**Hand-over after the site visit: tracked underwater dredging robot**

The customer clears settled sludge and sand from process tanks, culverts and lined ponds. Today they drain them or send divers. They want a tracked submersible robot that dredges under water while an operator drives it from the bank. We expect to build 40 a year.

**Work**
- Clear a strip at least 550 mm wide in one pass.
- Deliver 90 m³/h of slurry at 1.2 t/m³ through 50 m of hose, to an outfall 5 m above the water.
- Pass 20 mm stones and keep clearly larger ones out of the pump.
- Work 90 mm below the level the tracks stand on, and travel with the intake 100 mm clear.
- Lift the intake with 30 kg of sludge in it.
- Survive 3 kN on the intake's front edge when it meets a step.
- Travel at 12 m/min, and go down 15° ramps.
- Depth 10 m, in gritty, opaque water. The operator needs a view ahead and behind.
- If the supply is cut, the tracks must stop and a raised intake must stay up.

**Access**
- Hatches are 850 mm wide and 850 mm high; the landing takes 1,500 mm of length.
- At most 550 kg, on the site crane's 600 mm spreader bar.

**What it connects to**
- Shore power pack: 16 MPa, 130 L/min, with ISO 16028 couplings in size 19 (pressure), 25 (return) and 6.3 (drain).
- 24 V DC, 10 A.
- Discharge hose: 4 inch cam-and-groove, 100 mm bore.

**Who builds it**
A general special-machinery builder: fabrication, machining, fitting, painting and hydraulic assembly in house, with the usual outside suppliers for castings, forgings, mouldings, heat treatment, plating, electronics and fluid power.

## Design

## What the sludge and the hatch demand

At 90 m³/h a 100 mm hose runs at 0.025 / 0.00785 = 3.2 m/s. Friction over 50 m is about 0.02 × 500 × 0.52 = 5.2 m. The outfall adds 5 m and the heavier slurry 2 m over 10 m of depth, so the pump needs about 12 m of head.

I design for 400 kg. With good grip the tracks push about 400 × 9.81 × 0.75 = 2.9 kN, which agrees with the 3 kN on the front edge. That load, at full digging depth, sizes the lift.

## Where the pump and the auger go

A hood hangs in front on two arms. In it an auger with two opposed flights brings sludge to the middle, where a screen and a short suction chamber lead into the pump.

| Choice | Alternative | Why it loses |
|---|---|---|
| Pump on the hood | Pump ashore | At the outfall it must suck 12 m; the atmosphere gives 10 |
| | Pump on the chassis | A 100 mm suction hose must flex through 38° of lift in a short gap, and stones settle in its sag |
| Two opposed flights | One flight across | The outlet moves to one end, the pump hangs over one track, and all thrust goes one way |
| Auger motor above, with chain | Motor in line | With the auger's bearing in the wall: 320 to the wall's face + 67 shaft + 146 motor + 353 on the other side = 886 mm; the hatch is 850 |
| Two lift cylinders | One in the middle | The pump stands there |

The price is weight at the front. The valve box therefore carries its steel manifold at the back.

## Gathering and pumping

The mouth is 620 mm wide and the tracks are 616 over their edges, so the robot drives on the strip it has opened. The auger is 212 across with a pitch of 222. At 117 r/min each flight sweeps 0.0325 m² × 0.222 m × 117 × 60 = 51 m³/h, so the two match a pump flow of about 100.

The screen is 8 mm plate with 22 mm holes. The volute clears the 190 mm impeller by about 23 at its tongue, so what passes the screen passes the pump. The impeller runs over a replaceable wear plate, and shims on its shaft take up vane wear. A double mechanical seal with oil between its faces keeps grit from the bearings.

## What each axis needs and gets

| Axis | Needs | Gets |
|---|---|---|
| Each track | (3.0 + 1.0 kN for a 15° ramp) / 2 × 0.115 m = 230 N m; at the 550 kg limit (4.0 + 1.4 kN) / 2 × 0.115 m = 310 N m | 500 N m from a 250 cc orbital motor |
| Lift, fully lowered | 3 kN × 0.46 m = 1.4 kN m, plus the hood | 2 × 21.6 kN × 0.104 m = 4.5 kN m |
| Auger | Break a jam | 390 N m, or 3.7 kN at the rim |
| Impeller | About 60 N m | 32 cc piston motor at 12.7 of 16 MPa |

The 50/28 cylinders retract to lift, because pulling cannot buckle a rod. Their valve holds the load and relieves an outside pull at 9 MPa × 1,348 mm² = 12.1 kN. A further relief at 5 MPa limits the downward push to 9.8 kN each, so the hood stalls on a stone. At full raise the piston lands on 388 mm²: 21,600 / 388 = 56 MPa.

The chain pulls 390 / 0.061 = 6.4 kN. The auger motor stands on a slide with 8 mm of take-up.

## Tracks that live in grit

Bought rubber tracks run on a keyed rear sprocket, three rollers and a front idler. A jack screw pushes the idler's fork and four screws clamp it. The frames stay as welded; shims fill the play beside fork and axles. Mud seals in rollers, idlers and auger run on 18 hardened sleeves that can be changed.

## Pieces and how they are made

At 40 a year, cut and welded plate needs no tooling. Only the volute and the impeller justify patterns.

| Pieces | Material | Process and what it asks |
|---|---|---|
| Frames, box, hood, arms, brackets, covers | S355 | Laser, brake, weld; pin holes drilled in line afterwards |
| Flights | S355, 6 mm | Laser-cut ring pressed to pitch |
| Rollers, idlers, drive stub | C45 | Turned |
| Track sprocket, wear plate | Wear steel 450 HB | Laser; few machined faces |
| Pump casing, impeller | 42CrMo4 | Sand cast with 1.5° draft, machined soft, hardened |
| Pump shaft, seal sleeves | Stainless 420 | Turned, ground |
| Cylinders | S355 barrel, C45 chromed rod, cast-iron piston and gland | Turned; barrel honed after welding |
| Manifold | S355 | Milled, drilled, zinc plated |
| Spigot, tray | Aluminium 6061 | Turned; laser |
| Gaskets | NBR | Cut by laser |

Motors, valves, bearings, seals, chain, cameras, lamps and fittings are bought.

## Oil and signals

Five solenoid valves stand on one manifold in the box, joined by steel pipes to sockets in its walls and floor. Flow adds up to 72 + 28 + 12 + 4.4 = 116 L/min. Hoses to the hood are the tight-bend grade, with radii of 40, 45 and 70; I estimate 43, 47 and 74 at the worst lift angle. One board drives the coils and feeds two cameras and two lamps. A leak probe hangs above the box floor.

## Assembly and service

Frames and tracks come first, then the box with its hydraulics, then the hood. The auger goes in through the hood's open front and slides right into its seat before the end plate closes it, and comes out the same way. The pump is built as a unit and held by four screws. Cylinders, hoses, lid and cameras follow.

## Verdict against the brief

| Target | Verdict |
|---|---|
| 550 mm strip | To be tested: the mouth is 620, but the flights span only 409; the outer 105 each side relies on flow |
| 90 m³/h at 12 m head | To be tested: estimates are 100 m³/h and 26 m against a shut outlet |
| 20 mm stones | Met: 22 |
| 90 below, 100 clear | Met: 100 and 112 |
| 30 kg in the intake | Met: at the auger's axis it adds 294 N × 0.38 m = 0.11 kN m, and even the whole 550 kg hung there would add only 2.1; the lift has 4.5, and its valve holds 2 × 12.1 kN × 0.104 m = 2.5 |
| 3 kN on the edge | To be tested: the estimate is 7.5 kN a cylinder at full depth, and the lugs should yield near 12 |
| 12 m/min | Met: 21 r/min × 0.72 m = 15 |
| 15° ramps | Empty, to be tested: it should tip near 19° submerged with the hood raised; **missed** with 30 kg of net weight in the hood (near 10°) |
| 10 m depth | Met for strength: floor 0.39 × 0.1 × 470² / 8² = 135 MPa; leak test to come |
| Views ahead and behind | Ahead: to be tested in opaque water, with a camera, its emitters and a lamp. Behind: to be tested there too, with a camera and a lamp like the front one. The rear camera has no light of its own and would be blind in the dark without that lamp, which stands 272 mm from it along the lid's rear edge, as light from beside the lens glares back off the grit. The board's 12 V supply gives 2 A; lamps and cameras draw (6 + 6 + 5 + 2) W / 12 V = 1.6 A. Light hardly gets through opaque water, so both views stay open: the buyer must say how far one sees in his, and if that is too little, imaging sonars have to be chosen and placed; the model has none |
| Supply cut | Met for the intake and for tracks on the level: counterbalance valves shut the oil in. **Missed** on a ramp: the motors leak a little, so the tracks creep, and there is no friction brake. Each needs a spring-applied one that oil releases; where it fits has to be worked out, as the motors nearly meet between the tracks |
| Hatch and landing | Met: 746 wide, 730 high, 1,340 long with the hood raised |
| 550 kg | To be weighed: design mass 400; adding up the pieces suggests about 460, and the ballast, brakes and stronger lugs come on top |
| Spreader bar | Met: two 1 t loops cut for 600 mm; the ballast will shift the centre of gravity, and their lengths must follow it |
| Pack, 24 V, hose | Met for flow, current and couplings: 116 of 130 L/min, 6 of 10 A, the named sizes. Not shown for pressure: the pump's motor needs 12.7 of the 16 MPa, and the losses in the valves and in the hoses from and to the pack must be summed against the 3.3 left |
| 40 a year | The processes suit it, with only two patterns to pay for; the hours per robot have yet to be set against the shop's |

Trade-offs I accept, but for the changes named with them:
- With a loaded hood the robot goes down steep ramps backward, or with the hood lowered. Ballast at the rear must make 15° safe forward too; of the 90 kg or so left to the limit, the brakes and the stronger lugs take their share, so a sum must still show that the rest is enough.
- The lugs have no margin above the 12.1 kN relief, and at full pressure a cylinder can pull 21.6 kN. I rely on a snagged hood tipping the robot first, at an estimated 3 kN a cylinder. The lugs and the roof under them must hold 21.6 kN with the usual margin, and the ballast must also balance the plate that this adds in front.
- Only about 34 of the screen's 63 holes lie over the suction window; the rest are blind against the shell.
- The hoses bend close to their limit. Two of them hold the hood up, so each cylinder's rod port needs a burst valve. It must stay open to the oil that a snag at full travel presses out, or it would cut the cylinder off from its 9 MPa relief, and the bends must be measured again with it in place.
- A single crane hook would pull a sling across the front camera. Letters stencilled on the lid, in front of the folded slings, therefore allow lifting on the spreader bar only.
- The volute wall is far from the casting's risers, so the first casting is leak-tested.

The model that follows has no ballast, track brakes, stronger lugs or burst valves yet. These still have to be worked out, and I hold back its release until it has them all.

design.py (build123d, millimetres) builds the pieces and their assembly, and ends with product, the parts list, where each made piece names the folder of its shop programs. Its other words: bodies: what moves as one, the first standing still; joins: how the copies of a body hold; joints: a tree, each at 0 in the pose drawn; stops: copies that meet at the end of a range; loops: pins that close a linkage; couples: gears, screws, belts and cables; cables: drawn only; order: each copy with the way it comes from, and how far; show: about six seconds of the product at work; digs: goes into the ground; yearly: how many are made in a year; spec: the ratings, loads, sizes and flows of such a product; drives: what moves each axis; tools: tool points with their payload. Part 1 of 5:

FILE: design.py
"""Tracked submersible dredging robot: auger hood and slurry pump on a hydraulic crawler."""
import math
from itertools import accumulate
from typing import NamedTuple

from build123d import *

# x is the robot's left, y its rear, z up. Side plates are drawn in (y, z).
SIDES = (1, -1)
LEFT, RIGHT, REAR, FRONT, UP, DOWN = (1, 0, 0), (-1, 0, 0), (0, 1, 0), (0, -1, 0), (0, 0, 1), (0, 0, -1)
COARSE = {3: 0.5, 4: 0.7, 5: 0.8, 6: 1, 8: 1.25, 10: 1.5, 12: 1.75, 16: 2, 20: 2.5}  # ISO 261
CLEAR = {3: 3.4, 5: 5.5, 6: 6.6, 8: 9, 10: 11, 12: 13.5}  # ISO 273
WASHER = {6: (6.4, 12, 1.6), 8: (8.4, 16, 1.6), 10: (10.5, 20, 2), 12: (13, 24, 2.5), 20: (21, 37, 3)}  # ISO 7089
KEY = {20: (6, 6, 3.5, 12.8), 25: (8, 7, 4, 15.8), 32: (10, 8, 5, 19.3), 40: (12, 8, 5, 23.3)}  # DIN 6885: width, height, seat depth, hub reach
SPRING_WASHER = {10: (10.2, 18.1, 2.2), 12: (12.2, 21.1, 2.5)}  # DIN 127 B, drawn flat
FINE, PORT_DEPTH = 1.5, 12  # pitch of ports, cable sockets and cylinder threads; length of the studs in the small ports
SLIP = 0.04  # taken off a shaft that slides into its hub
BORE_GRIP, SHAFT_GRIP = 0.02, 0.01  # seats of bearing rings that turn against their load: N7 and k5
LIP_BEND = 1  # how far a sleeve pushes the lips of its mud seal back
BONDED_WASHER = {8: (8.7, 16, 1), 12: (12.7, 19, 1.5)}
WELD_PLAY = 0.4  # a cut hole round a piece that is welded into it


class Drilled(NamedTuple):
    """A hole from `at` along `way`, `depth` deep at full size; tapped to M`tap` over `thread`."""
    at: tuple
    way: tuple
    d: float
    depth: float
    tap: float = 0
    pitch: float = 0
    thread: float = 0


class Turned(NamedTuple):
    """A round piece about z. Steps and grooves are (diameter, from, to); bevels are the larger chamfers outside, by their z."""
    outside: list
    bore: list = []
    grooves: list = []
    bore_grooves: list = []
    chamfer: float = 0.5
    bevels: dict = {}


def tapped(at, way, d, thread, pitch=None, through=False):
    pitch = pitch or COARSE[d]
    return Drilled(at, way, round(d - pitch + 0.024, 1), thread + (4 if through else 3) * pitch, d, pitch, thread + 2 * pitch * through)


def tapped_plate(points, d, thick, pitch=None):
    return [tapped((*p, thick), DOWN, d, thick, pitch, through=True) for p in points]


def sleeve(bore, outside, z0, z1):
    return Turned([(outside, z0, z1)], [(bore, z0, z1)])


def polar(radius, angle, centre=(0, 0)):
    return centre[0] + radius * math.cos(math.radians(angle)), centre[1] + radius * math.sin(math.radians(angle))


def bolt_circle(count, diameter, first=0):
    return [polar(diameter / 2, first + 360 * k / count) for k in range(count)]


def heading(a, b):
    return math.degrees(math.atan2(b[1] - a[1], b[0] - a[0]))


def between(a, b, part):
    return tuple(p + (q - p) * part for p, q in zip(a, b))


def meet(a, b, c, d):
    """Where the line a-b crosses the line c-d."""
    cross = (b[0] - a[0]) * (d[1] - c[1]) - (b[1] - a[1]) * (d[0] - c[0])
    return between(a, b, ((c[0] - a[0]) * (d[1] - c[1]) - (c[1] - a[1]) * (d[0] - c[0])) / cross)


def inset(points, by, closed=False):
    """The same line of corners, moved to its left."""
    pairs = list(zip(points, points[1:] + points[:closed]))
    lines = [[polar(by, heading(a, b) + 90, p) for p in (a, b)] for a, b in pairs]
    corners = [meet(*p, *q) for p, q in zip(lines, lines[1:])]
    return [meet(*lines[-1], *lines[0]), *corners] if closed else [lines[0][0], *corners, lines[-1][1]]


def spread(corners, counts):
    """Evenly spaced points round a closed line of corners, so many to each side."""
    return [between(a, b, k / n) for a, b, n in zip(corners, corners[1:] + corners[:1], counts) for k in range(n)]


def rectangle(x0, x1, y0, y1):
    return [(x0, y0), (x1, y0), (x1, y1), (x0, y1)]


# ---- Tracks: rubber, 150 x 72 x 25 links
TRACK_X, TRACK_WIDTH, TRACK_PITCH, TRACK_LINKS, SPROCKET_TEETH = 233, 150, 72, 25, 10
TRACK_BAND, TREAD_HEIGHT, WHEEL_R = 20, 20, 107
LUG_SHOULDER, SIPE_XS, SIPE_WIDTH, SIPE_DEPTH, TRACK_SEAM = 15, (34, 42, 50), 2, 3, 1
HORN_HEIGHT, HORN_X, POCKET_DEPTH = 16, 19, 14  # guide horns and tooth pockets inside the track
AXLE_Z, IDLER_Y = WHEEL_R + TRACK_BAND + TREAD_HEIGHT, -150
WHEEL_BASE = (TRACK_LINKS - SPROCKET_TEETH) * TRACK_PITCH / 2
SPROCKET_Y = IDLER_Y + WHEEL_BASE

# ---- Track frames, rollers and drive
FRAME_T, FRAME_GAP, FRAME_BOTTOM, FRAME_TOP, FRAME_FRONT, FRAME_REAR = 10, 78, 62, 165, 16, 266
FRAME_NOSE = [(FRAME_FRONT, FRAME_TOP), (FRAME_FRONT, 104, 5), (-12, 104, 10), (-12, FRAME_BOTTOM, 10)]
FRAME_TOP_WIDTH, FRAME_Z = 124, FRAME_TOP + FRAME_T
FRAME_HALF = FRAME_GAP / 2 + FRAME_T
SHIM_T = 2  # the frames stay as welded: axles and fork go in with this play on each side, and shims of 0.5 to 3.5 are picked to fill it
AXLE_HALF, FORK_INSIDE, ROLLER_SHIM = FRAME_GAP / 2 - SHIM_T, FRAME_HALF + SHIM_T, (10.5, 22, SHIM_T)
ROLLER_D, ROLLER_YS = 80, (10, 115, 220)
ROLLER_Z = TRACK_BAND + TREAD_HEIGHT + ROLLER_D / 2
ROLLER_HOLES = [Drilled((y, ROLLER_Z, FRAME_T), DOWN, CLEAR[10], FRAME_T + 1) for y in ROLLER_YS]
ROLLER_BEARING, IDLER_BEARING, SEAL_WIDTH = (17, 35, 10), (20, 47, 14), 7  # 6003, 6204; the hubs are packed full of grease behind their mud seals
ROLLER_SEAT, IDLER_SEAT, RIM_HALF = 17, 23, 11
ROLLER = Turned([(ROLLER_D, -35, 35)], [(35 - BORE_GRIP, -35, -ROLLER_SEAT), (30, -ROLLER_SEAT, ROLLER_SEAT), (35 - BORE_GRIP, ROLLER_SEAT, 35)], [(46, -26, 26)])  # it straddles the horns
ROLLER_AXLE = Turned([(17 + SHAFT_GRIP, -AXLE_HALF, -ROLLER_SEAT), (21, -ROLLER_SEAT, ROLLER_SEAT), (17 + SHAFT_GRIP, ROLLER_SEAT, AXLE_HALF)])
ROLLER_AXLE_HOLES = [tapped((0, 0, s * AXLE_HALF), (0, 0, -s), 10, 18) for s in SIDES]
IDLER = Turned([(70, -45, -RIM_HALF), (2 * WHEEL_R, -RIM_HALF, RIM_HALF), (70, RIM_HALF, 45)],
               [(47 - BORE_GRIP, -45, -IDLER_SEAT), (40, -IDLER_SEAT, IDLER_SEAT), (47 - BORE_GRIP, IDLER_SEAT, 45)], chamfer=1)
IDLER_AXLE = Turned([(20 + SHAFT_GRIP, -FORK_INSIDE, -IDLER_SEAT), (26, -IDLER_SEAT, IDLER_SEAT), (20 + SHAFT_GRIP, IDLER_SEAT, FORK_INSIDE)], [(12.5, -FORK_INSIDE, FORK_INSIDE)])
# Hard sleeves carry the seals' lips, and clamp the inner rings between the axle's collar and the frame or fork
ROLLER_SLEEVE, IDLER_SLEEVE = sleeve(17, 22, ROLLER_SEAT + ROLLER_BEARING[2], AXLE_HALF), sleeve(20, 25, IDLER_SEAT + IDLER_BEARING[2], FORK_INSIDE)
MOTOR_PILOT, MOTOR_BOLTS, MOTOR_EAR_T, MOTOR_SEAT_D = 82.55, 106.4, 18, 83.2  # SAE A two-bolt flange, clamped in a laser-cut seat
MOTOR_EARS = [(s * MOTOR_BOLTS / 2, 0) for s in SIDES]
TRAVEL_MOTOR = dict(d=100, length=168, shaft=32, shoulder=18, reach=67, ports=[(0, -54), (0, -90)])  # the ports and their hoses stay 18 inboard of the track
TRAVEL_X, TRAVEL_BOSS_R, SHAFT_SLOT = TRACK_X - FRAME_HALF, 70, 42  # the motor's shaft goes in through the slot
SPROCKET_T, TOOTH_HEIGHT, TOOTH_BASE, TOOTH_TIP = 20, 12, 28, 14
SPROCKET_SEAT = FRAME_HALF - SPROCKET_T / 2
SPROCKET_HUB = Turned([(60, 18, SPROCKET_SEAT - 14), (120, SPROCKET_SEAT - 14, SPROCKET_SEAT), (60, SPROCKET_SEAT, 68)], [(32, 18, 68)])
SPROCKET_BOLTS = bolt_circle(5, 92, 36)
SPROCKET_HUB_HOLES = [tapped((*p, SPROCKET_SEAT), DOWN, 10, 14, through=True) for p in SPROCKET_BOLTS]
END_WASHER_D, END_WASHER_T = 50, 5

# ---- Idler fork: its tails slide between the frame's top and two guides. A jack screw above the frame pushes it, and four screws clamp it.
# The frame's top is welded from inside and the guides from below, so that no bead lies in the tails' way
FORK_FRONT, FORK_BACK, FORK_HALF, FORK_TAIL, FORK_PLAY = -190, -26, 37, 138, 1
FORK_TAIL_ZS, FORK_LEAD_IN, GUIDE_HEIGHT, GUIDE_T = (122, FRAME_TOP - FORK_PLAY), (10, 4), 15, 12
GUIDE_TOP, FORK_SLOT_WIDTH, FORK_WASHER, FORK_SHIM_END = FORK_TAIL_ZS[0] - FORK_PLAY, 13, (10.5, 30, 2.5), 20
FORK_SCREWS, FORK_SLOT = [(48, 143), (108, 143)], (-22, 12)  # 22 to slacken the track and 12 for its stretch
FORK_BACK_T, JACK_Z, JACK_PLATE_T, JACK_PLATE_HALF = 12, 198, 20, 20  # a spanner swings between cheek and track
JACK_HOLES = tapped_plate([(0, JACK_Z)], 16, JACK_PLATE_T)
FRAME_HOLES = tapped_plate(FORK_SCREWS, 10, FRAME_T)

# ---- Track guards
GUARD_X, GUARD_T, GUARD_SCREW_ZS = 338, 5, (117, 138)
GUARD = [(-228, 140, 40), (-228, 45, 45), (445, 45, 40), (482, 120, 60), (482, 175, 40), (420, 235, 40), (-172, 235, 20)]
STAY_YS, STAY_WIDTH, STAY_T, STAY_R = (32, 250), 32, 8, 15
STAY_LINE = [(GUARD_X, 100), (GUARD_X, FRAME_Z + STAY_T), (264, FRAME_Z + STAY_T)]
STAY_HOLES = [tapped((GUARD_X, z, 0), RIGHT, 8, STAY_T, through=True) for z in GUARD_SCREW_ZS]

# ---- Valve box
BOX_HALF, BOX_FRONT, BOX_REAR, BOX_Z, BOX_R = 290, -30, 440, 316, 40
FLOOR_T, WALL_T, RIM_T, RIM_WIDTH, GASKET_T, LID_T, LID_R = 8, 6, 20, 62, 2, 10, 5
REAR_WALL_T = 10  # it carries the rear eyes, the couplings and the tether's pull
FLOOR_Z, RIM_Z = BOX_Z + FLOOR_T, 541
LID_Z = RIM_Z + RIM_T + GASKET_T + LID_T
BOX_PLAN = rectangle(-BOX_HALF, BOX_HALF, BOX_FRONT, BOX_REAR)
BOX_SEAM = BOX_REAR - 2 * BOX_R  # welded and ground flush
LID_SCREWS = spread(inset(BOX_PLAN, 45, closed=True), (9, 9, 9, 9))
RIM_HOLES = [tapped((*p, RIM_T), DOWN, 8, 12) for p in LID_SCREWS]
FRONT_WALL_LINE = [(-BOX_HALF, BOX_SEAM), (-BOX_HALF, BOX_FRONT), (BOX_HALF, BOX_FRONT), (BOX_HALF, BOX_SEAM)]
REAR_WALL_LINE = [(BOX_HALF, BOX_SEAM), (BOX_HALF, BOX_REAR), (-BOX_HALF, BOX_REAR), (-BOX_HALF, BOX_SEAM)]

# ---- Saddles and deck between the track frames and the box
SADDLE_YS, SADDLE_T, SADDLE_WING_Z, SADDLE_NECK = (70, 205), 12, 216, 82
DECK_T, DECK_PLAN = 12, rectangle(-150, 150, 55, 400)
DECK_Z = BOX_Z - DECK_T
DECK_SCREWS = [(s * 125, y) for s in SIDES for y in (110, 190, 360)]
DECK_HOLES = tapped_plate(DECK_SCREWS, 12, DECK_T)
TIE_SIZE, TIE_WALL, TIE_AT = 50, 4, (284, 130)


class End(NamedTuple):
    """A fitting on a hose or pipe. Its grip is a crimped ferrule or a union nut; an elbow stands so high and reaches so far."""
    port: str
    flats: float
    neck: float
    grip_d: float
    grip_length: float
    height: float
    reach: float
    length: float
    line_d: float


class Valve(NamedTuple):
    """A valve on its ISO 4401 face, y along the spool, over so many sandwich plates; the plug stands at (y, z)."""
    body: tuple
    sandwich: float
    coil_d: float
    coil_reach: float
    plug: tuple
    screw: float
    bolts: list
    ports: dict
    way_d: float
    port: str
    plates: int = 1


# ---- Ports to ISO 9974: thread, pitch and length of the stud. Their weld-in sockets: diameter, length, and how far they stand out of the box.
PORTS = {"small": (14, FINE, PORT_DEPTH), "large": (22, FINE, 14), "main": (33, 2, 18)}
PORT_FLATS = {"small": 19, "large": 27, "main": 41}
SOCKET_SIZES = {"small": (25, 26, 10), "large": (35, 32, 10), "main": (50, 44, 30)}
SOCKETS = {size: sleeve(PORTS[size][0], d, 0, length) for size, (d, length, _) in SOCKET_SIZES.items()}
# Outside the box the oil runs in compact hoses, SAE 100R17 DN6, DN8 and DN12, of the tight-bend grade (radii 40, 45 and 70) with an abrasion cover;
# inside it in steel pipes with flat-face fittings, ISO 8434-3, whose pipes do not enter them and so go in and out sideways
LIFT_HOSE, SMALL_HOSE, LARGE_HOSE = End("small", 19, 8, 17, 28, 35, 44, 56, 13), End("small", 19, 10, 20, 32, 42, 54, 62, 16), End("large", 27, 16, 28, 42, 56, 70, 78, 22)
CYLINDER_HOSE, MOTOR_HOSE = LIFT_HOSE._replace(height=22), SMALL_HOSE._replace(port="large", height=46)  # the first screws straight onto a cylinder's port
SMALL_PIPE, LARGE_PIPE, MAIN_PIPE = End("small", 22, 17, 24, 21, 30, 38, 32, 12), End("large", 27, 21, 30, 24, 36, 42, 36, 15), End("main", 41, 35, 41, 28, 33, 56, 44, 25)
LONG_PIPE = LARGE_PIPE._replace(length=66)  # the lower of the pump's two couplings on the manifold, so that their nuts do not stand side by side
FRONT_PORTS = {"pump A": (-16, 398, "large"), "pump B": (20, 366, "large"), "auger A": (-104, 478, "small"), "auger B": (-66, 372, "small"),
               "lift A": (82, 444, "small"), "lift C": (-82, 426, "small"), "lift B": (125, 406, "small"), "drain": (40, 470, "small")}  # C is teed off A, for the left cylinder
REAR_PORTS = {"pressure": (198, 504, "main"), "return": (-198, 504, "main"), "vent": (0, 504, "main"), "drain": (-224, 432, "small")}
FLOOR_PORTS = [(s * x, 25) for s in SIDES for x in (96, 130)]
FLOOR_HOLES = [tapped((0, 415, 0), UP, 14, FLOOR_T, FINE, True)]  # drain
FRONT_PLUGS, REAR_PLUGS, TETHER_PLUG = [(135, 480), (-150, 505)], [(-150, 505), (150, 505)], (155, 455)
FRONT_WALL_HOLES = [tapped((x, BOX_FRONT, z), REAR, 16, WALL_T, FINE, True) for x, z in FRONT_PLUGS]
REAR_WALL_HOLES = [tapped((x, BOX_REAR, z), FRONT, 16, REAR_WALL_T, FINE, True) for x, z in (*REAR_PLUGS, TETHER_PLUG)]
CABLE_STUD, CABLE_MOUTH = 12, (26, 0, 31)

# ---- Steel manifold for five valves: right track, auger, pump, lift, left track. It stands at the back, against the hood's weight
MANIFOLD_SIZE, MANIFOLD_Y, VALVE_PLATE_T = (330, 130, 90), 300, 15
MANIFOLD_Z = FLOOR_Z + VALVE_PLATE_T
VALVE_PLATE_HALF = [(160, 385), (160, 235), (185, 210), (185, 50), (150, 50), (150, 215)]  # open at the front, so that a leak finds the probe
SIZE_03 = Valve((46, 66, 42), 40, 41, 102, (70, 54), 5, [(15.5, -20.25), (-15.5, -20.25), (16.25, 20.25), (-16.25, 20.25)],
                {"P": (10.4, 1.25), "T": (-10.4, 1.25), "A": (0, -7.55), "B": (0, 9.95)}, 7, "small")
SIZE_05 = Valve((70, 100, 70), 50, 60, 130, (95, -8), 6, rectangle(-23, 23, -27, 27), {"P": (16.7, 0), "T": (-9.5, 23.8), "A": (1.6, -10.3), "B": (1.6, 10.3)}, 11, "large")
LIFT_STACK = SIZE_03._replace(plug=(70, -12), plates=2)  # its plugs hang down, clear of the lid, and it stands forward, clear of the rim
STATIONS = [(-118, 0, SIZE_03), (-66, 0, SIZE_03), (0, 0, SIZE_05), (66, -28, LIFT_STACK), (118, 0, SIZE_03)]
WORK_PORT_ZS, GALLERY_D, GALLERY_Y, GALLERY_Z = {"A": 75, "B": 41}, 20, 18, 21
MANIFOLD_BOLTS = [(s * 152, t * 52) for s in SIDES for t in SIDES]


def port_hole(at, way, size):
    thread, pitch, stud = PORTS[size]
    return tapped(at, way, thread, stud + 2 * pitch, pitch)


def manifold_holes():
    length, width, height = MANIFOLD_SIZE
    holes = [Drilled((*p, height), DOWN, CLEAR[8], height + 1) for p in MANIFOLD_BOLTS]
    for s in SIDES:  # the pressure gallery is fed from the left, the return leaves to the right; their far ends are plugged
        for end, size in ((s, "main"), (-s, "large")):
            mouth = (end * length / 2, -s * GALLERY_Y, GALLERY_Z)
            holes += [Drilled(mouth, (-end, 0, 0), GALLERY_D, length / 2 + 1), port_hole(mouth, (-end, 0, 0), size)]
    for x, y, valve in STATIONS:
        holes += [tapped((x + u, y + v, height), DOWN, valve.screw, 2 * valve.screw + 1) for u, v in valve.bolts]
        ports = {port: (u, y + v) for port, (u, v) in valve.ports.items()}
        for port, gallery in (("P", (-GALLERY_Y, GALLERY_Z)), ("T", (GALLERY_Y, GALLERY_Z))):
            u, v = ports[port]
            holes.append(Drilled((x + u, v, height), (0, *polar(1, round(heading((v, height), gallery)))), valve.way_d, round(math.dist((v, height), gallery))))
        for port, z in WORK_PORT_ZS.items():
            u, v = ports[port]
            holes += [Drilled((x + u, v, height), DOWN, valve.way_d, height - z + 5), Drilled((x + u, -width / 2, z), REAR, valve.way_d + 1, width / 2 + v),
                      port_hole((x + u, -width / 2, z), REAR, valve.port)]
    return holes


# ---- Electrical tray and valve driver board
TRAY_SIZE, TRAY_Y, POST_HEIGHT = (360, 100, 3), 90, 150
TRAY_Z = MANIFOLD_Z + POST_HEIGHT
TRAY_POSTS = [(s * 170, t * 28) for s in SIDES for t in SIDES]
BOARD_SIZE, BOARD_STANDOFF = (200, 90, 1.6), 8
BOARD_SCREWS, BOARD_HOLE = [(s * x, t * 40) for x in (95, 31.5) for s in SIDES for t in SIDES], 3.2
BOARD_Z = TRAY_Z + TRAY_SIZE[2] + BOARD_STANDOFF
LOOMS = {"right coils": [(0, -1), (0, 1), (1, -1), (1, 1)], "left coils": [(2, -1), (3, 1), (3, -1), (4, 1), (4, -1)]}  # valve, and its front or rear end
# Latching Mini-Fit sockets at the board's edges, no two with as many poles but the lamps', which may be swapped: x, y, the way that the wires leave, poles
TERMINALS, POLE_PITCH = {"tether": (100, 0, 0, 12), "left coils": (62, 45, 90, 10), "right coils": (-62, 45, 90, 8), "rear camera": (-100, -14, 180, 6),
                         "front camera": (-76, -45, 270, 4), "leak probe": (-100, 14, 180, 3), "lamp": (80, -45, 270, 2), "rear lamp": (100, 27, 0, 2)}, 4.2
PEG_D, PEG_SETBACKS = 3, (6.6, 4.6)
TRAY_HOLES = tapped_plate(BOARD_SCREWS, 3, TRAY_SIZE[2])
PROBE_AT, PROBE_REACH, PROBE_TAB, PROBE_TOP = (-168, 165), 28, 3, 22  # its tip hangs 2 above the floor
VALVE_PLATE_HOLES = (tapped_plate([(x, MANIFOLD_Y + y) for x, y in MANIFOLD_BOLTS], 8, VALVE_PLATE_T)
                     + tapped_plate([(x, TRAY_Y + y) for x, y in TRAY_POSTS] + [PROBE_AT], 6, VALVE_PLATE_T))

# ---- Hood. It is drawn in (u, w) about the auger's axis, w along its front edge, and stands leaning back.
AUGER_Y, AUGER_Z, HOOD_LEAN = -632, 196, 22
HOOD_HALF, SHELL_T, SHELL_R, HOOD_NOSE_R = 310, 6, 8, 110
HOOD_LINE = [(20, -144), (100, -92), (134, 5), (102, 122), (-95, 164)]
ROOF = HOOD_LINE[3:]
RIGHT_WALL_T, END_PLATE_T, END_RIM_T, END_RIM_WIDTH = 10, 10, 12, 32
END_SCREWS = [(-69, 137), (-2, 122), (68, 107), (100, 47), (99, -33), (59, -94)]
END_RIM_HOLES = tapped_plate(END_SCREWS, 12, END_RIM_T)
END_DOWELS, DOWEL_D, DOWEL_LENGTH, DOWEL_OUT = [between(*END_SCREWS[k:k + 2], 0.5) for k in (0, 4)], 8, 16, 6
SUCTION_HALF, SUCTION_WS = 125, (-55, 82)  # window behind the screen
SCREEN_T, SCREEN_R, SCREEN_HALF = 8, 8, 294  # it lies on the shell all round the window, and bears a stone that stalls the auger
SCREEN_HOLE_D, SCREEN_PITCH, SCREEN_COLUMNS, SCREEN_ROWS = 22, 30, 11, {0: (25, 52, 79), 2: (31, 60, 89)}
SCREEN_FACE = inset(HOOD_LINE[1:4], SHELL_T)
SCREEN_LINE = [between(SCREEN_FACE[1], SCREEN_FACE[0], 0.95), SCREEN_FACE[1], between(SCREEN_FACE[1], SCREEN_FACE[2], 0.92)]


def on_screen(leg, along, x, depth=0):
    """A point on the back of the screen's lower (0) or upper (2) leg, measured from its bend, and the way into the hood."""
    way = heading(SCREEN_LINE[1], SCREEN_LINE[leg])
    inward = way + (90 if leg else -90)
    return (*polar(depth, inward, polar(along, way, SCREEN_LINE[1])), x), (*polar(1, inward), 0)


SCREEN_SCREWS = [(leg, along, s * x) for leg, along, x in ((0, 78, 226), (2, 90, 178)) for s in SIDES]
SHELL_HOLES = [Drilled(*on_screen(*screw, -SHELL_T), CLEAR[8], SHELL_T + 1) for screw in SCREEN_SCREWS]

# ---- Lift: arms, cylinder lugs and the brackets on the box
LIFT_X, BRACKET_GAP, BRACKET_T, PIN_D, PIN_HOLE, BUSH_D = 211, 44, 10, 20, 20.25, 23
HOOD_PIVOT, HOOD_ROD_PIN, BASE_PIN = (270, 286), (13, 271), (-240, 511)
LIFT_RANGE = (-30, 8)  # the pistons' end stops: the lip from 100 under the tracks to 110 above


def on_robot(point):
    """(y, z) of a point of the hood."""
    return polar(math.hypot(*point), heading((0, 0), point) - HOOD_LEAN, (AUGER_Y, AUGER_Z))


PIVOT, ROD_PIN = on_robot(HOOD_PIVOT), on_robot(HOOD_ROD_PIN)
BRACKET_TOP, BRACKET_BOTTOM, BRACKET_WAIST, TOP_LOBE_R, PIVOT_LOBE_R = 493, 322, (-249, 440), 23, 28
CHEVRON = [(-128, 465, 3), (-166, 465, 3), (-208, 420, 3), (-183, 376, 3), (-145, 376, 3), (-170, 420, 3)]
EYE_AT, EYE_R, EYE_HOLE = (-105, 521), 26, 30
BRACKET_CAP_FRONT, BRACKET_CAP_T = -175, 6
PIN_BOSS_D, PIN_BOSS_T = 42, 8  # under the head of each cylinder's base bolt
REAR_EYE_AT, REAR_EYE_X = (BOX_REAR + 36, 536), 233
ARM_WIDTH, ARM_T, ARM_R, ARM_END, ARM_ABOVE, ARM_BELOW, ARM_TOP_SLOPE, ARM_BOTTOM_SLOPE = 42, 6, 10, 28, 26, 28, 48, 54
ARM_TIP = polar(ARM_END, ARM_TOP_SLOPE, HOOD_PIVOT)
ARM_UPPER, ARM_LOWER = polar(ARM_ABOVE, ARM_TOP_SLOPE + 90, ARM_TIP), polar(ARM_BELOW, ARM_TOP_SLOPE - 90, ARM_TIP)
ARM_ON_ROOF = meet(ARM_UPPER, polar(1, ARM_TOP_SLOPE, ARM_UPPER), *ROOF)
ARM_ON_BACK = meet(ARM_LOWER, polar(1, ARM_BOTTOM_SLOPE, ARM_LOWER), *HOOD_LINE[2:4])
ARM_TOP_LINE = [polar(ARM_T + 1, ARM_TOP_SLOPE + 90, ARM_LOWER), ARM_UPPER, polar(3.6, ARM_TOP_SLOPE, ARM_ON_ROOF)]
ARM_FLOOR_SHORT = 6
SLEEVE_D, SLEEVE_HALF = 35, ARM_WIDTH / 2 - 3  # a rebate at each end takes the weld
ARM_SLEEVE = Turned([(29, -ARM_WIDTH / 2, -SLEEVE_HALF), (SLEEVE_D, -SLEEVE_HALF, SLEEVE_HALF), (29, SLEEVE_HALF, ARM_WIDTH / 2)], [(BUSH_D, -ARM_WIDTH / 2, ARM_WIDTH / 2)])
LUG_GAP, LUG_T, LUG_R, LUG_TOE_U, LUG_THROAT, LUG_WEB_T, LUG_WEB_LENGTH = 32, 8, 22, -90, (10, 200), 6, 112
LUG_TOE, ROOF_SLOPE = meet((LUG_TOE_U, 0), (LUG_TOE_U, 1), *ROOF), heading(*ROOF[::-1])
# Each lug sweeps into a tail that runs along the roof to the arm, with a tie between each two tails: the lift's moment passes through these
LUG_TAIL, LUG_HEEL_U, LUG_TIP_R, LUG_TIP_T, LUG_TIE_HEIGHT, LUG_TIE_LENGTH = 23, 42, 45, 2, 20, 90
LUG_TIE_MITRE = ARM_TOP_SLOPE - ROOF_SLOPE
LUG_SLOPE = heading(LUG_TOE, HOOD_ROD_PIN) + math.degrees(math.asin(LUG_R / math.dist(LUG_TOE, HOOD_ROD_PIN)))


def pin_distance(lift):
    return math.dist(BASE_PIN, polar(math.dist(PIVOT, ROD_PIN), heading(PIVOT, ROD_PIN) - lift, PIVOT))


# ---- Cylinders, 50/28. z runs from the base pin to the rod's.
CYLINDER_D, CYLINDER_BORE, ROD_D, BARREL_FROM, BARREL_TO, GLAND_THREAD = 60, 50, 28, 40, 207, 55
PINS_APART, ROD_LENGTH, EYE_NECK, ROD_EYE_R, ROD_EYE_WIDTH, BASE_WIDTH, BASE_FLATS_TO = pin_distance(0), 164, 24, 20, 30, 42, 36
PISTON_LENGTH, PISTON_SKIRT, BASE_STOP, GLAND_STOP, CYLINDER_PORTS = 26, 8, 52.9, 170.8, (52, 168)
SEAL_SQUEEZE = 1.1  # on the diameter
BASE_END_CHAMFER, BARREL_BEVEL, ROD_BEVEL = 10, 3.5, 6  # the bevels are filled by the butt welds
GLAND_SEAT = 52  # the rod's port opens into it, so that the piston's seal passes clear of the hole
BASE_STOP_D = 32  # the piston lands on this boss, well outside its thread
CYLINDER_BASE = Turned([(CYLINDER_D, -24, BARREL_FROM), (CYLINDER_BORE - 0.1, BARREL_FROM, 45), (BASE_STOP_D, 45, BASE_STOP)], bevels={-24: BASE_END_CHAMFER, BARREL_FROM: BARREL_BEVEL})
BARREL = Turned([(CYLINDER_D, BARREL_FROM, BARREL_TO)], [(CYLINDER_BORE, BARREL_FROM, 163), (GLAND_SEAT, 163, 190), (GLAND_THREAD, 190, BARREL_TO)], chamfer=1, bevels={BARREL_FROM: BARREL_BEVEL})
OIL_WAY = 6
BARREL_HOLES = [Drilled((0, -CYLINDER_D / 2, z), REAR, OIL_WAY, 8) for z in CYLINDER_PORTS]
PORT_BOSS_HEIGHT, PORT_CONE, SWIVEL_THREAD = 22, 11, 8  # a weld nipple, saddled to the barrel: M14x1.5 with the 60 degree cone of DIN 3863
PORT_BOSS = Turned([(18, -2, 9), (PORTS["small"][0], 9, PORT_BOSS_HEIGHT)], [(OIL_WAY, -2, PORT_BOSS_HEIGHT)], [(11.7, 9, 12)], bevels={PORT_BOSS_HEIGHT: 1})
WIPER_GROOVE, WIPER_RELIEF, WIPER_HEIGHT = (36, 214, 219), 33.5, 8  # ISO 6195 type A: the lip stands out of the gland's nose
GLAND_GROOVE, GLAND_CORD, BACK_UP_T = (48, 182.5, 187.2), 2.5, 1.4  # an O-ring, and a back-up ring behind it
GLAND = Turned([(40, GLAND_STOP, 180), (GLAND_SEAT - 0.06, 180, 194), (GLAND_THREAD, 194, BARREL_TO), (CYLINDER_D, BARREL_TO, 215), (42, 215, 221)],
               [(ROD_D, GLAND_STOP, WIPER_GROOVE[2] - 1), (WIPER_RELIEF, WIPER_GROOVE[2] - 1, 221)], [GLAND_GROOVE, (52.6, 203, BARREL_TO)], [(34, 196, 201), WIPER_GROOVE])
GLAND_HOLES = [Drilled((s * 25, 0, 215), DOWN, 5, 3) for s in SIDES]
PISTON = Turned([(CYLINDER_BORE - 0.08, -PISTON_LENGTH, PISTON_SKIRT)], [(20, -PISTON_LENGTH, 0), (ROD_D, 0, PISTON_SKIRT)], [(42, -16, -10)], [(31.2, 2.5, 5.15)], chamfer=0.8)
ROD = Turned([(20, -24, 0), (ROD_D - 0.06, 0, ROD_LENGTH)], grooves=[(17.6, -4, 0)], chamfer=1, bevels={ROD_LENGTH: ROD_BEVEL})

# ---- Chain case and 16B chain, which runs in oil
CASE_PLAN = [(-52, -112), (20, -122), (96, -58), (208, 250), (32, 328), (-97, 0)]
CASE_T, CASE_R, CASE_DEPTH, CASE_RIM_T, CASE_RIM_WIDTH, COVER_T = 5, 6, 52, 8, 22, 6
CASE_SEAMS = between(CASE_PLAN[0], CASE_PLAN[1], 0.5), between(CASE_PLAN[3], CASE_PLAN[4], 0.5)
CASE_BACK_LINE = [CASE_SEAMS[0], *CASE_PLAN[1:4], CASE_SEAMS[1]]
CASE_FRONT_LINE = [CASE_SEAMS[1], *CASE_PLAN[4:], CASE_PLAN[0], CASE_SEAMS[0]]
CASE_BACK_HOLES = [tapped((*between(a, b, 0.25), CASE_DEPTH / 2), (*polar(1, heading(a, b) + 90), 0), 14, CASE_T, FINE, True)
                   for a, b in (CASE_PLAN[1:3], CASE_PLAN[2:4])]  # drain, and filler at the oil's level
COVER_SCREWS = spread(inset(CASE_PLAN, 13, closed=True), (1, 1, 3, 4, 3, 2))
CASE_RIM_HOLES = tapped_plate(COVER_SCREWS, 8, CASE_RIM_T)
CASE_X = -HOOD_HALF - RIGHT_WALL_T
CHAIN_PITCH, CHAIN_ROLLER, CHAIN_LINKS, MOTOR_TEETH, AUGER_TEETH, CHAIN_TOOTH = 25.4, 15.88, 32, 13, 15, 16  # ISO 606
CHAIN_CENTRES, CHAIN_SLOPE, CHAIN_X, PORT_SLOPE = 228.2, 68, -338, 16
AUGER_MOTOR_AT = polar(CHAIN_CENTRES, CHAIN_SLOPE)
AUGER_MOTOR = dict(d=114, length=146, shaft=32, shoulder=18, reach=67, ports=[(18, -126), (-18, -126)])

# ---- The auger's motor stands on a slide, which tensions the chain. It is drawn as the motor, x along the ears.
SLIDE_T, SLIDE_TRAVEL, SLIDE_WAY, SLIDE_HOLE = 15, (-2, 8), PORT_SLOPE + 90 - CHAIN_SLOPE, 48  # 8 takes up 2 % of wear
SLIDE_PLAN = [(-24, -111), (71, 2), (71, 55), (0, 92), (-76, 54), (-76, 0)]
SLIDE_STUDS, STUD_LENGTH = [polar(70, a) for a in (40, 90, 140, 260)], 35
PILOT_SEAT, SLIDE_RING, SLIDE_GROOVE = (82.6, 6.1), (72, 3), (80, 2.2)  # an O-ring under the motor's pilot, and one against the wall
SLIDE_HOLES = tapped_plate(MOTOR_EARS, 12, SLIDE_T)
RIGHT_WALL_HOLES = tapped_plate([polar(math.hypot(*p), PORT_SLOPE + 90 - heading((0, 0), p), AUGER_MOTOR_AT) for p in SLIDE_STUDS], 12, RIGHT_WALL_T)
AUGER_MOTOR_X = SLIDE_T - HOOD_HALF

# ---- Auger. Its round pieces are drawn along the hood's x.
AUGER_D, TUBE_D, TUBE_WALL, TUBE_XS = 212, 60, 5, (-258, 254)
FLIGHT_T, FLIGHT_PITCH, FLIGHT_TURN, FLIGHT_START, FLIGHT_GAP, PADDLE_ANGLE, PADDLE_T = 6, 222, 270, 38, 0.2, 62, 12
PADDLE_HALF = 31
# Both bearings are spherical roller bearings: a 22208 that locates the auger and a 22205 that floats. Grease flushes the seals, which run on hard sleeves
DRIVE_BEARING, DRIVE_SEAL, TAIL_BEARING, TAIL_SEAL, TAIL_CAP_T = (40, 80, 23), (50, 72, 8), (25, 52, 18), (35, 52, 7), 6.5
DRIVE_BEARING_X, TAIL_BEARING_X, COLLAR_WIDTH, PLUG_D, PLUG_LENGTH, TAIL_SLEEVE_BORE = -317, 288, 10, 51, 60, 28
TAIL_GRIP = 0.025  # n6: only its fit holds the tail bearing's inner ring
DRIVE_COLLAR_X, TAIL_COLLAR_X = TUBE_XS[0] - COLLAR_WIDTH, TUBE_XS[1] + COLLAR_WIDTH
AUGER_TUBE = Turned([(TUBE_D, *TUBE_XS)], [(PLUG_D, TUBE_XS[0], TUBE_XS[0] + PLUG_LENGTH + 2), (TUBE_D - 2 * TUBE_WALL, TUBE_XS[0] + PLUG_LENGTH + 2, TUBE_XS[1] - PLUG_LENGTH - 2),
                                           (PLUG_D, TUBE_XS[1] - PLUG_LENGTH - 2, TUBE_XS[1])], bevels=dict.fromkeys(TUBE_XS, 3))
DRIVE_STUB = Turned([(40 - SLIP, -368, DRIVE_BEARING_X + 0.5), (40 + SHAFT_GRIP, DRIVE_BEARING_X + 0.5, DRIVE_COLLAR_X), (TUBE_D, DRIVE_COLLAR_X, TUBE_XS[0]), (PLUG_D - SLIP, TUBE_XS[0], TUBE_XS[0] + PLUG_LENGTH)],
                    bevels={TUBE_XS[0]: 3})
DRIVE_STUB_HOLES = [tapped((0, 0, DRIVE_STUB.outside[0][1]), UP, 8, 19)]
TAIL_STUB = Turned([(PLUG_D - SLIP, TUBE_XS[1] - PLUG_LENGTH, TUBE_XS[1]), (TUBE_D, TUBE_XS[1], TAIL_COLLAR_X), (TAIL_SLEEVE_BORE + SHAFT_GRIP, TAIL_COLLAR_X, TAIL_BEARING_X - 0.5),
                    (TAIL_BEARING[0] + TAIL_GRIP, TAIL_BEARING_X - 0.5, TAIL_BEARING_X + TAIL_BEARING[2])], bevels={TUBE_XS[1]: 3})
DRIVE_SLEEVE, TAIL_SLEEVE = sleeve(40, DRIVE_SEAL[0], DRIVE_BEARING_X + DRIVE_BEARING[2], DRIVE_COLLAR_X), sleeve(TAIL_SLEEVE_BORE, TAIL_SEAL[0], TAIL_COLLAR_X, TAIL_BEARING_X)
BOSS_D, BOSS_XS, BOSS_BEAD, BEAD_X, DRIVE_SEAL_XS, GREASE_ANGLE = 95, (-325, -270), 6.5, -302, (-292, -279), 305
BEARING_BOSS = Turned([(BOSS_D, BOSS_XS[0], -HOOD_HALF), (BOSS_D + 2 * BOSS_BEAD, -HOOD_HALF, BEAD_X), (BOSS_D, BEAD_X, BOSS_XS[1])],
                      [(80, BOSS_XS[0], -294), (64, -294, DRIVE_SEAL_XS[0]), (72, DRIVE_SEAL_XS[0], BOSS_XS[1])],
                      bore_grooves=[(83.5, DRIVE_BEARING_X - 2.65, DRIVE_BEARING_X)], chamfer=1, bevels={BEAD_X: BOSS_BEAD})
TAIL_D, TAIL_RECESS = 90, 4  # the housing is centred in a recess of the end plate
TAIL_HOUSING = Turned([(TAIL_D - 0.06, 266, HOOD_HALF + TAIL_RECESS)], [(TAIL_SEAL[1], 266, 280), (46, 280, 286), (TAIL_BEARING[1], 286, HOOD_HALF + TAIL_RECESS)])
TAIL_BOLTS = bolt_circle(4, 68, 80)
BOSS_GREASE, TAIL_GREASE = (Drilled((*polar(d / 2, GREASE_ANGLE), x), (*polar(1, GREASE_ANGLE + 180), 0), 5, depth, 6, 1, 8) for d, x, depth in ((BOSS_D, -281.5, 13), (TAIL_D, 283, 23)))
TAIL_HOUSING_HOLES = [tapped((*p, HOOD_HALF + TAIL_RECESS), DOWN, 10, 20) for p in TAIL_BOLTS] + [TAIL_GREASE]
AUGER_KEY, MOTOR_KEY = (-343.5, 45), (42.5, 45)  # middle and length

# ---- Suction chamber behind the hood, which carries the pump
CHAMBER_HALF, CHAMBER_T, CHAMBER_R, SEAT_W, SEAT_T = 130, 4, 5, 129, 13
SEAT_FRONT, CHAMBER_NOSE_U = meet((0, SEAT_W), (1, SEAT_W), *ROOF)[0], 88  # the seat's front edge lies on the roof
CHAMBER_LINE = [between(HOOD_LINE[1], HOOD_LINE[2], 0.25), (320, 30), (320, SEAT_W)]
SEAT_PLAN, SEAT_WINDOW, INLET_D = [(-150, SEAT_FRONT), (180, SEAT_FRONT), (180, 132), (150, 162), (150, 368), (-150, 368)], rectangle(-95, 95, 150, 308), 100

# ---- Pump. z runs up its shaft from the wear plate, -y toward the outlet.
PUMP_U, PUMP_TURN, WEAR_T = 242, 26, 11
PUMP_W = SEAT_W + SEAT_T + WEAR_T
CASING_TOP, CASING_WALL, CASING_EDGE_R, CASING_ROOT_R, PAD_R, PAD_Z, DRAFT = 68, 10, 18, 2.5, 92, 71, 1.5
OUTLET_AT, RISER_R, RISER_TOP, OUTLET_D = (0, -172), 70, 82, 80
# The volute passes the screen's 22 mm stones at its tongue, and opens clockwise from there by VOLUTE_STEP each half turn
TONGUE, TONGUE_R, VOLUTE_STEP, VOLUTE_HEIGHT, RISER_BORE_R, RISER_LEDGE, CASING_EYE = 250, 119, 16, 57, 58, 68, 100
EYE_LEAD_ANGLE, EYE_LEAD_DEPTH, EYE_LEAD_R = 20, 3, 1  # ISO 3601-2 lead-in for the seal plate's O-ring, both edges rounded
EYE_MOUTH_R = CASING_EYE / 2 + EYE_LEAD_DEPTH * math.tan(math.radians(EYE_LEAD_ANGLE))
CASING_EARS, EAR_R, EAR_T = [polar(*p) for p in ((163, 16), (157, 119), (146, 238), (205, 296))], 13, 14
SEAL_PLATE_BOLTS, COLUMN_BOLTS, PUMP_MOTOR_BOLTS = bolt_circle(6, 156, 30), bolt_circle(4, 112), bolt_circle(4, 103, 45)  # motor: ISO 3019-2 80 B4
WEAR_CORD, WEAR_GROOVE = 3, (4, 2.2)  # an O-ring in the faced wear plate seals on the middle of the casing's ground land; groove: width, depth
G4_D, G4_PITCH, NIPPLE_SEAT, NIPPLE_TOP = 113.03, 2.309, 100, RISER_TOP + 19  # ISO 228 G4

# The outlet's thread is on a nipple that is welded in from below, as the casing is too large to swing about it
OUTLET_NIPPLE = Turned([(NIPPLE_SEAT - 0.2, RISER_LEDGE, RISER_TOP), (G4_D, RISER_TOP, NIPPLE_TOP)], [(OUTLET_D, RISER_LEDGE, NIPPLE_TOP)], chamfer=1, bevels={RISER_LEDGE: 4, RISER_TOP: 0.3, NIPPLE_TOP: 1.5})
SEAT_HOLES = tapped_plate([polar(math.hypot(*p), heading((0, 0), p) + PUMP_TURN, (0, PUMP_U)) for p in CASING_EARS], 10, SEAT_T)
IMPELLER_D, VANE_COUNT, VANE_T, VANE_ZS, SHROUD_TOP, HUB_D, HUB_ZS = 190, 3, 12, (1, 45), 54, 50, (23, 54)
SHIM = (25, 35, 1)  # more of them take up the wear of the vanes
VANE_PATH, VANE_ROOT_R = [polar(34, 0), polar(64, 62), polar(93, 112)], 4
COLUMN_Z, COLUMN_D, COLUMN_FOOT, FLANGE_Z, MOTOR_Z, FLANGE_SIZE, FLANGE_R = 101, 92, 113, 240, 267, 100, 16
SEAL_ZS, SEAT_RING, PUMP_BEARING, PUMP_BEARING_ZS = (69, 109), (33, 45, 8), (30, 62, 16), (124, 176)  # double mechanical seal, two 6206
SEAL_PLATE = Turned([(CASING_EYE - 0.1, VOLUTE_HEIGHT, PAD_Z), (180, PAD_Z, COLUMN_Z)], [(33, VOLUTE_HEIGHT, 61), (45, 61, SEAL_ZS[0]), (66, SEAL_ZS[0], 91), (80, 91, COLUMN_Z)], [(95, 62, 66)], chamfer=1)
SEAL_PORTS = [((*polar(90, a), 85), (*polar(1, a + 180), 0)) for a in (60, 240)]  # the seal's oil is drained at the rear and filled at the front, which stands higher
SEAL_PLATE_HOLES = ([Drilled((*p, COLUMN_Z), DOWN, CLEAR[10], 32) for p in SEAL_PLATE_BOLTS] + [tapped((*p, COLUMN_Z), DOWN, 10, 16) for p in COLUMN_BOLTS]
                    + [hole for port in SEAL_PORTS for hole in (Drilled(*port, 6, 58), tapped(*port, 14, 13, FINE))])
RIB_D, RIB_WIDTH, RIB_BLEND, RIB_ZS = 98, 22, 5, (150, FLANGE_Z - 1)  # a rib down each side of the column carries the oil plugs
COLUMN_NECK = 90  # below the ribs, beside the foot's screws
COLUMN = Turned([(80 - 0.1, 92, COLUMN_Z), (130, COLUMN_Z, MOTOR_Z)], [(66, 92, SEAL_ZS[1]), (45, SEAL_ZS[1], 117), (33, 117, 121), (54, 121, 124), (62, 124, 200), (68, 200, 258), (80, 258, MOTOR_Z)],
                [(75.9, 95, 98.3), (COLUMN_NECK, COLUMN_FOOT, RIB_ZS[0]), (RIB_D, RIB_ZS[0], FLANGE_Z)], [(65, 192, 194.15), (84, 261.5, 264.8)])
OIL_PLUG_ZS, SHACKLE_Z = (160, 212), 250
COLUMN_HOLES = ([tapped((*p, MOTOR_Z), DOWN, 8, 16) for p in PUMP_MOTOR_BOLTS] + [Drilled((*p, COLUMN_Z), UP, CLEAR[10], 13) for p in COLUMN_BOLTS]
                + [tapped((s * RIB_D / 2, 0, z), (-s, 0, 0), 14, 19, FINE, True) for s in SIDES for z in OIL_PLUG_ZS]
                + [tapped((s * FLANGE_SIZE / 2, 0, SHACKLE_Z), (-s, 0, 0), 6, 9.5) for s in SIDES])
PUMP_SHAFT = Turned([(25 - SLIP, HUB_ZS[0] + 1, HUB_ZS[1] + SHIM[2]), (30 + SHAFT_GRIP, HUB_ZS[1] + SHIM[2], 140), (36, 140, 176), (30 + SHAFT_GRIP, 176, 196), (20 - SLIP, 196, 225)])
PUMP_SHAFT_HOLES = [tapped((0, 0, HUB_ZS[0] + 1), UP, 8, 19)]
BEARING_SPACER = Turned([(PUMP_BEARING[1] - 0.2, 140, 176)], [(54, 140, 176)], [(58, OIL_PLUG_ZS[0] - 6, OIL_PLUG_ZS[0] + 6)])  # between the outer rings
BEARING_SPACER_HOLES = [Drilled((*polar(29, a), OIL_PLUG_ZS[0]), (*polar(1, a + 180), 0), 10, 4) for a in range(0, 360, 90)]  # groove and holes join the lower plugs to the oil
SEAL_GRIP = 0.08  # of the seats' rubber cups and the rotor's bellows, on the diameter
COUPLING = Turned([(40, 196, 256)], [(20, 196, 256)])
IMPELLER_KEY, COUPLING_KEY, PUMP_MOTOR_KEY = (39, 22), (211, 20), (-27, 20)
PUMP_MOTOR_PORT, PUMP_MOTOR_DRAIN = (48, 148), (46, 110)
SPIGOT_D, SPIGOT_HEIGHT, SPIGOT_FLATS, SPIGOT_GROOVE = 120, 62, 130, (38, 11, 6)  # A-A-59326 4 inch adaptor, type A; groove: height, radius, depth
SPIGOT_LEAD_IN, SPIGOT_SEAT, SPIGOT_BORE = 3, 20, 96  # the lead-in is free of thread, so that the spigot runs on until its gasket is squeezed
SPIGOT = Turned([(142, 0, 14), (SPIGOT_D + 4, 14, 20), (SPIGOT_D, 20, SPIGOT_HEIGHT)],
                [(114, 0, SPIGOT_LEAD_IN), (G4_D, SPIGOT_LEAD_IN, SPIGOT_SEAT), (SPIGOT_BORE, SPIGOT_SEAT, SPIGOT_HEIGHT)], chamfer=1)
SPIGOT_GASKET_T = 4  # the spigot seats on it, on the nipple's end
SPIGOT_Z = NIPPLE_TOP + SPIGOT_GASKET_T - SPIGOT_SEAT

# ---- Cameras and lamps; their feet are held by lid screws
FOOT_T, FOOT_R, RING_D, RING_WIDTH, RING_OFFSET = 4, 4, 104, 11, 28
STIRRUP_WIDTH, STIRRUP_TIP_R, LAMP_HALF, LAMP_HEIGHT, REAR_CAMERA_HALF, REAR_CAMERA_HEIGHT = 20, 7, 44, 66, 43, 86
LAMP_SCREW, REAR_LAMP_SCREW, REAR_CAMERA_SCREW, CAMERA_SCREWS = 8, 19, 24, (1, 2)  # which lid screws
CRADLE_HALF, CRADLE_WIDTH, CRADLE_HEIGHT, CRADLE_PIVOT, CRADLE_OFFSET, CAMERA_RISE = 45, 64, 40, 28, 16, 64
CRADLE_LINE = [(-CRADLE_HALF, CRADLE_HEIGHT), (-CRADLE_HALF, 0), (CRADLE_HALF, 0), (CRADLE_HALF, CRADLE_HEIGHT)]
CRADLE_HOLES = [Drilled((s * math.dist(*(LID_SCREWS[k] for k in CAMERA_SCREWS)) / 2, 0, -CRADLE_OFFSET), REAR, CLEAR[8], FOOT_T + 1) for s in SIDES]
CAMERA_FACE, LAMP_FACE = 106, 44
LAMP_STUD, CAMERA_STUD, STUD_SUNK = 20, 25, FOOT_T + 7  # nuts on these studs clamp the stirrups' legs to the housings

# ---- Two webbing loops, 2160 and 2500 round, for the crane's 600 spreader bar: it then stands over the centre of gravity, and the legs pass outside cameras and lamps.
# They lie on edge on the lid and bunch in the lifting eyes: x, y, z, width
# Stencilled in black on the lid, in front of them: LIFT ON 600 mm SPREADER BAR ONLY
SLING_T, SLING_WIDTH = 4, 50
ON_LID, EYE_X, IN_EYE = LID_Z + SLING_WIDTH / 2, LIFT_X + BRACKET_GAP / 2 + BRACKET_T / 2, 22
FRONT_SLING_FOLDS = [(120, 96), (30, 82), (-50, 84), (-84, 112), (-50, 140), (40, 134), (130, 134), (180, 138), (200, 158), (180, 178), (120, 178), (0, 184), (-120, 188), (-178, 178)]
FRONT_SLING = [(0, -98, 525, 50), (110, -99, 524, 48), (185, -103, 521, 32), (EYE_X, EYE_AT[0], EYE_AT[1] - 4, IN_EYE), (278, -96, 530, 34), (304, -60, 560, 48), (301, -12, 594, 46), (272, 48, 609, 50),
               (205, 92, ON_LID + 5, 50), *[(*p, ON_LID, 50) for p in FRONT_SLING_FOLDS],
               (-214, 130, ON_LID + 5, 50), (-256, 55, 607, 44), (-274, -18, 595, 34), (-279, -66, 560, 32), (-269, -97, 529, 26), (-EYE_X, EYE_AT[0], EYE_AT[1] - 4, IN_EYE), (-185, -103, 521, 32), (-110, -99, 524, 48)]
REAR_SLING_HALF = [(110, 514, 560, 48), (192, 488, 552, 30), (EYE_X, REAR_EYE_AT[0], REAR_EYE_AT[1] - 4, IN_EYE), (282, 473, 540, 28), (316, 444, 558, 32), (310, 396, 584, 28), (266, 348, 599, 28)]
REAR_SLING_FOLDS = [(200, 240), (150, 216), (0, 222), (-115, 222), (-194, 224), (-214, 243), (-194, 262), (-110, 262), (0, 258), (100, 258), (140, 261), (158, 280), (140, 298), (100, 299), (70, 301), (52, 318), (70, 335),
                    (90, 338), (106, 355), (90, 372), (60, 373), (30, 364), (-20, 326), (-90, 302)]
REAR_SLING = [(0, 520, 560, 50), *REAR_SLING_HALF, (218, 296, ON_LID + 2, 44), *[(*p, ON_LID, 50) for p in REAR_SLING_FOLDS], (-180, 322, ON_LID + 2, 44), *[(-x, *rest) for x, *rest in REAR_SLING_HALF[::-1]]]


# ================================================================ sketches and cutters that pieces share
def outline(corners):
    """A face through corners (x, y) or (x, y, radius)."""
    edges, ends = [], []
    for before, corner, after in zip(corners[-1:] + corners, corners, corners[1:] + corners[:1]):
        turn = (heading(corner, after) - heading(before, corner) + 180) % 360 - 180
        radius = corner[2] if len(corner) > 2 else 0
        back = radius * math.tan(math.radians(abs(turn) / 2))
        a, b = polar(back, heading(corner, before), corner), polar(back, heading(corner, after), corner)
        if radius:
            edges.append(Edge.make_tangent_arc(a, polar(1, heading(before, corner)), b))
        ends.append((a, b))
    edges += [Edge.make_line(p[1], q[0]) for p, q in zip(ends, ends[1:] + ends[:1]) if math.dist(p[1], q[0]) > 1e-6]
    face = Face(Wire(edges))
    return face if face.normal_at().Z > 0 else -face


def rounded(corners, radius):
    return [(*p, radius) for p in corners]


def bent_strip(line, thick, radius):
    """The section of a strip whose outside follows line, bent to the left."""
    inner = inset(line, thick)
    return outline([line[0], *rounded(line[1:-1], radius + thick), line[-1], inner[-1], *rounded(inner[-2:0:-1], radius), inner[0]])


def contour(steps, chamfer, inside=False, bevels={}):
    """(r, z) along a row of steps, with every outer corner chamfered."""
    way, points = -1 if inside else 1, []
    for k, (d, z0, z1) in enumerate(steps):
        r = d / 2
        rises = [way * (r - steps[j][0] / 2) if 0 <= j < len(steps) else r for j in (k - 1, k + 1)]
        c0, c1 = (max(min(bevels.get(z, chamfer), rise), 0) for z, rise in zip((z0, z1), rises))
        points += [(r - way * c0, z0), (r, z0 + c0), (r, z1 - c1), (r - way * c1, z1)]
    return [p for k, p in enumerate(points) if not k or math.dist(p, points[k - 1]) > 1e-6]


def half_section(piece):
    """Half the section of a turned piece, in the xz plane."""
    outer = contour(piece.outside, piece.chamfer, bevels=piece.bevels)
    inner = contour(piece.bore, piece.chamfer, inside=True) if piece.bore else [(0, outer[0][1]), (0, outer[-1][1])]
    face = outline(outer + inner[::-1])
    for d, z0, z1 in piece.grooves:
        face = face.cut(outline(rectangle(d / 2, 500, z0, z1)))
    for d, z0, z1 in piece.bore_grooves:
        face = face.cut(outline(rectangle(0, d / 2, z0, z1)))
    return Plane.XZ * face.faces()[0]


def drills(holes):
    """What drill and tap take out, hole by hole."""
    cutters = []
    for h in holes:
        tip = h.depth + 0.6 * (h.d / 2 - 0.1) * (h.d <= 25)  # larger drills end flat
        mouth = [(h.tap / 2, -1), (h.tap / 2, h.thread), (h.d / 2, h.thread)] if h.tap else [(h.d / 2, -1)]
        section = Plane.XZ * outline([(0, -1), *mouth, (h.d / 2, h.depth), (0.1, tip), (0, tip)])
        cutters.append(Plane(h.at, z_dir=h.way) * Solid.revolve(section, 360, Axis.Z))
    return cutters


def key_face(shaft, middle, length):
    """A round-ended key's outline on the floor of its seat, on the +x side of a shaft."""
    width, _, depth, _ = KEY[shaft]
    seat = Plane((shaft / 2 - depth, 0, middle), x_dir=UP, z_dir=LEFT)
    return seat * outline(rounded(rectangle(-length / 2, length / 2, -width / 2, width / 2), width / 2))


def keyway_face(shaft, z):
    width, _, _, reach = KEY[shaft]
    return Plane.XY.offset(z) * outline(rectangle(0, reach, -width / 2, width / 2))


def round_holes(points, d):
    return [Face(Wire.make_circle(d / 2, Plane((*p, 0)))) for p in points]


def turned(piece, holes=()):
    with BuildPart() as part:
        revolve(half_section(piece), Axis.Z)
        if holes:
            add(drills(holes), mode=Mode.SUBTRACT)
    return part.part


def flat_bar(length, width, thick):
    with BuildPart() as part:
        Box(length, width, thick, align=(Align.MIN, Align.CENTER, Align.MIN))
    return part.part


# ================================================================ undercarriage
def make_inner_frame_plate():
    with BuildPart() as part:
        with BuildSketch():
            add(outline([*FRAME_NOSE, (FRAME_REAR, FRAME_BOTTOM, 30), (SPROCKET_Y + TRAVEL_BOSS_R + 6, AXLE_Z - TRAVEL_BOSS_R, 60),
                         (SPROCKET_Y + TRAVEL_BOSS_R + 6, AXLE_Z + TRAVEL_BOSS_R, 60), (SPROCKET_Y - 50, AXLE_Z + TRAVEL_BOSS_R, 40), (FRAME_REAR + 20, FRAME_TOP, 20)]))
            with Locations((SPROCKET_Y, AXLE_Z)):
                Circle(MOTOR_SEAT_D / 2, mode=Mode.SUBTRACT)
                with Locations(*MOTOR_EARS):
                    Circle(CLEAR[12] / 2, mode=Mode.SUBTRACT)
                Rectangle(SHAFT_SLOT, 2 * TRAVEL_BOSS_R, align=(Align.CENTER, Align.MAX), mode=Mode.SUBTRACT)
        extrude(amount=FRAME_T)
        add(drills(FRAME_HOLES + ROLLER_HOLES), mode=Mode.SUBTRACT)
    return part.part


def make_outer_frame_plate():
    with BuildPart() as part:
        with BuildSketch():
            add(outline([*FRAME_NOSE, (FRAME_REAR, FRAME_BOTTOM, 30), (FRAME_REAR, FRAME_TOP)]))
        extrude(amount=FRAME_T)
        add(drills(FRAME_HOLES + ROLLER_HOLES), mode=Mode.SUBTRACT)
    return part.part


def make_frame_top():
    return flat_bar(FRAME_REAR - FRAME_FRONT, FRAME_TOP_WIDTH, FRAME_T)


def make_jack_plate():
    top = JACK_Z + JACK_PLATE_HALF
    with BuildPart() as part:
        extrude(outline([(-JACK_PLATE_HALF, FRAME_Z), (JACK_PLATE_HALF, FRAME_Z), (JACK_PLATE_HALF, top, 12), (-JACK_PLATE_HALF, top, 12)]), JACK_PLATE_T)
        add(drills(JACK_HOLES), mode=Mode.SUBTRACT)
    return part.part


def make_fork_guide():
    return flat_bar(FORK_TAIL - FORK_SLOT[0] - FRAME_FRONT, GUIDE_HEIGHT, GUIDE_T)


def make_fork_shim():
    (front, z), (rear, _) = FORK_SCREWS
    return pierced(outline(rounded(rectangle(front - FORK_SHIM_END, rear + FORK_SHIM_END, GUIDE_TOP, 2 * z - GUIDE_TOP - 2 * FORK_PLAY), 4)), FORK_SCREWS, FORK_SLOT_WIDTH, SHIM_T)


def make_saddle():
    tip = TRACK_X + FRAME_TOP_WIDTH / 2 - 6
    half = [(tip, FRAME_Z), (tip, SADDLE_WING_Z, 10), (SADDLE_NECK, SADDLE_WING_Z, 15), (SADDLE_NECK, DECK_Z)]
    with BuildPart() as part:
        with BuildSketch():
            add(outline(half + [(-x, *rest) for x, *rest in half[::-1]]))
            with Locations((0, SADDLE_WING_Z + 20)):
                Circle(30, mode=Mode.SUBTRACT)
        extrude(amount=SADDLE_T)
    return part.part


def make_deck():
    with BuildPart() as part:
        extrude(outline(rounded(DECK_PLAN, 15)), DECK_T)
        add(drills(DECK_HOLES), mode=Mode.SUBTRACT)
    return part.part
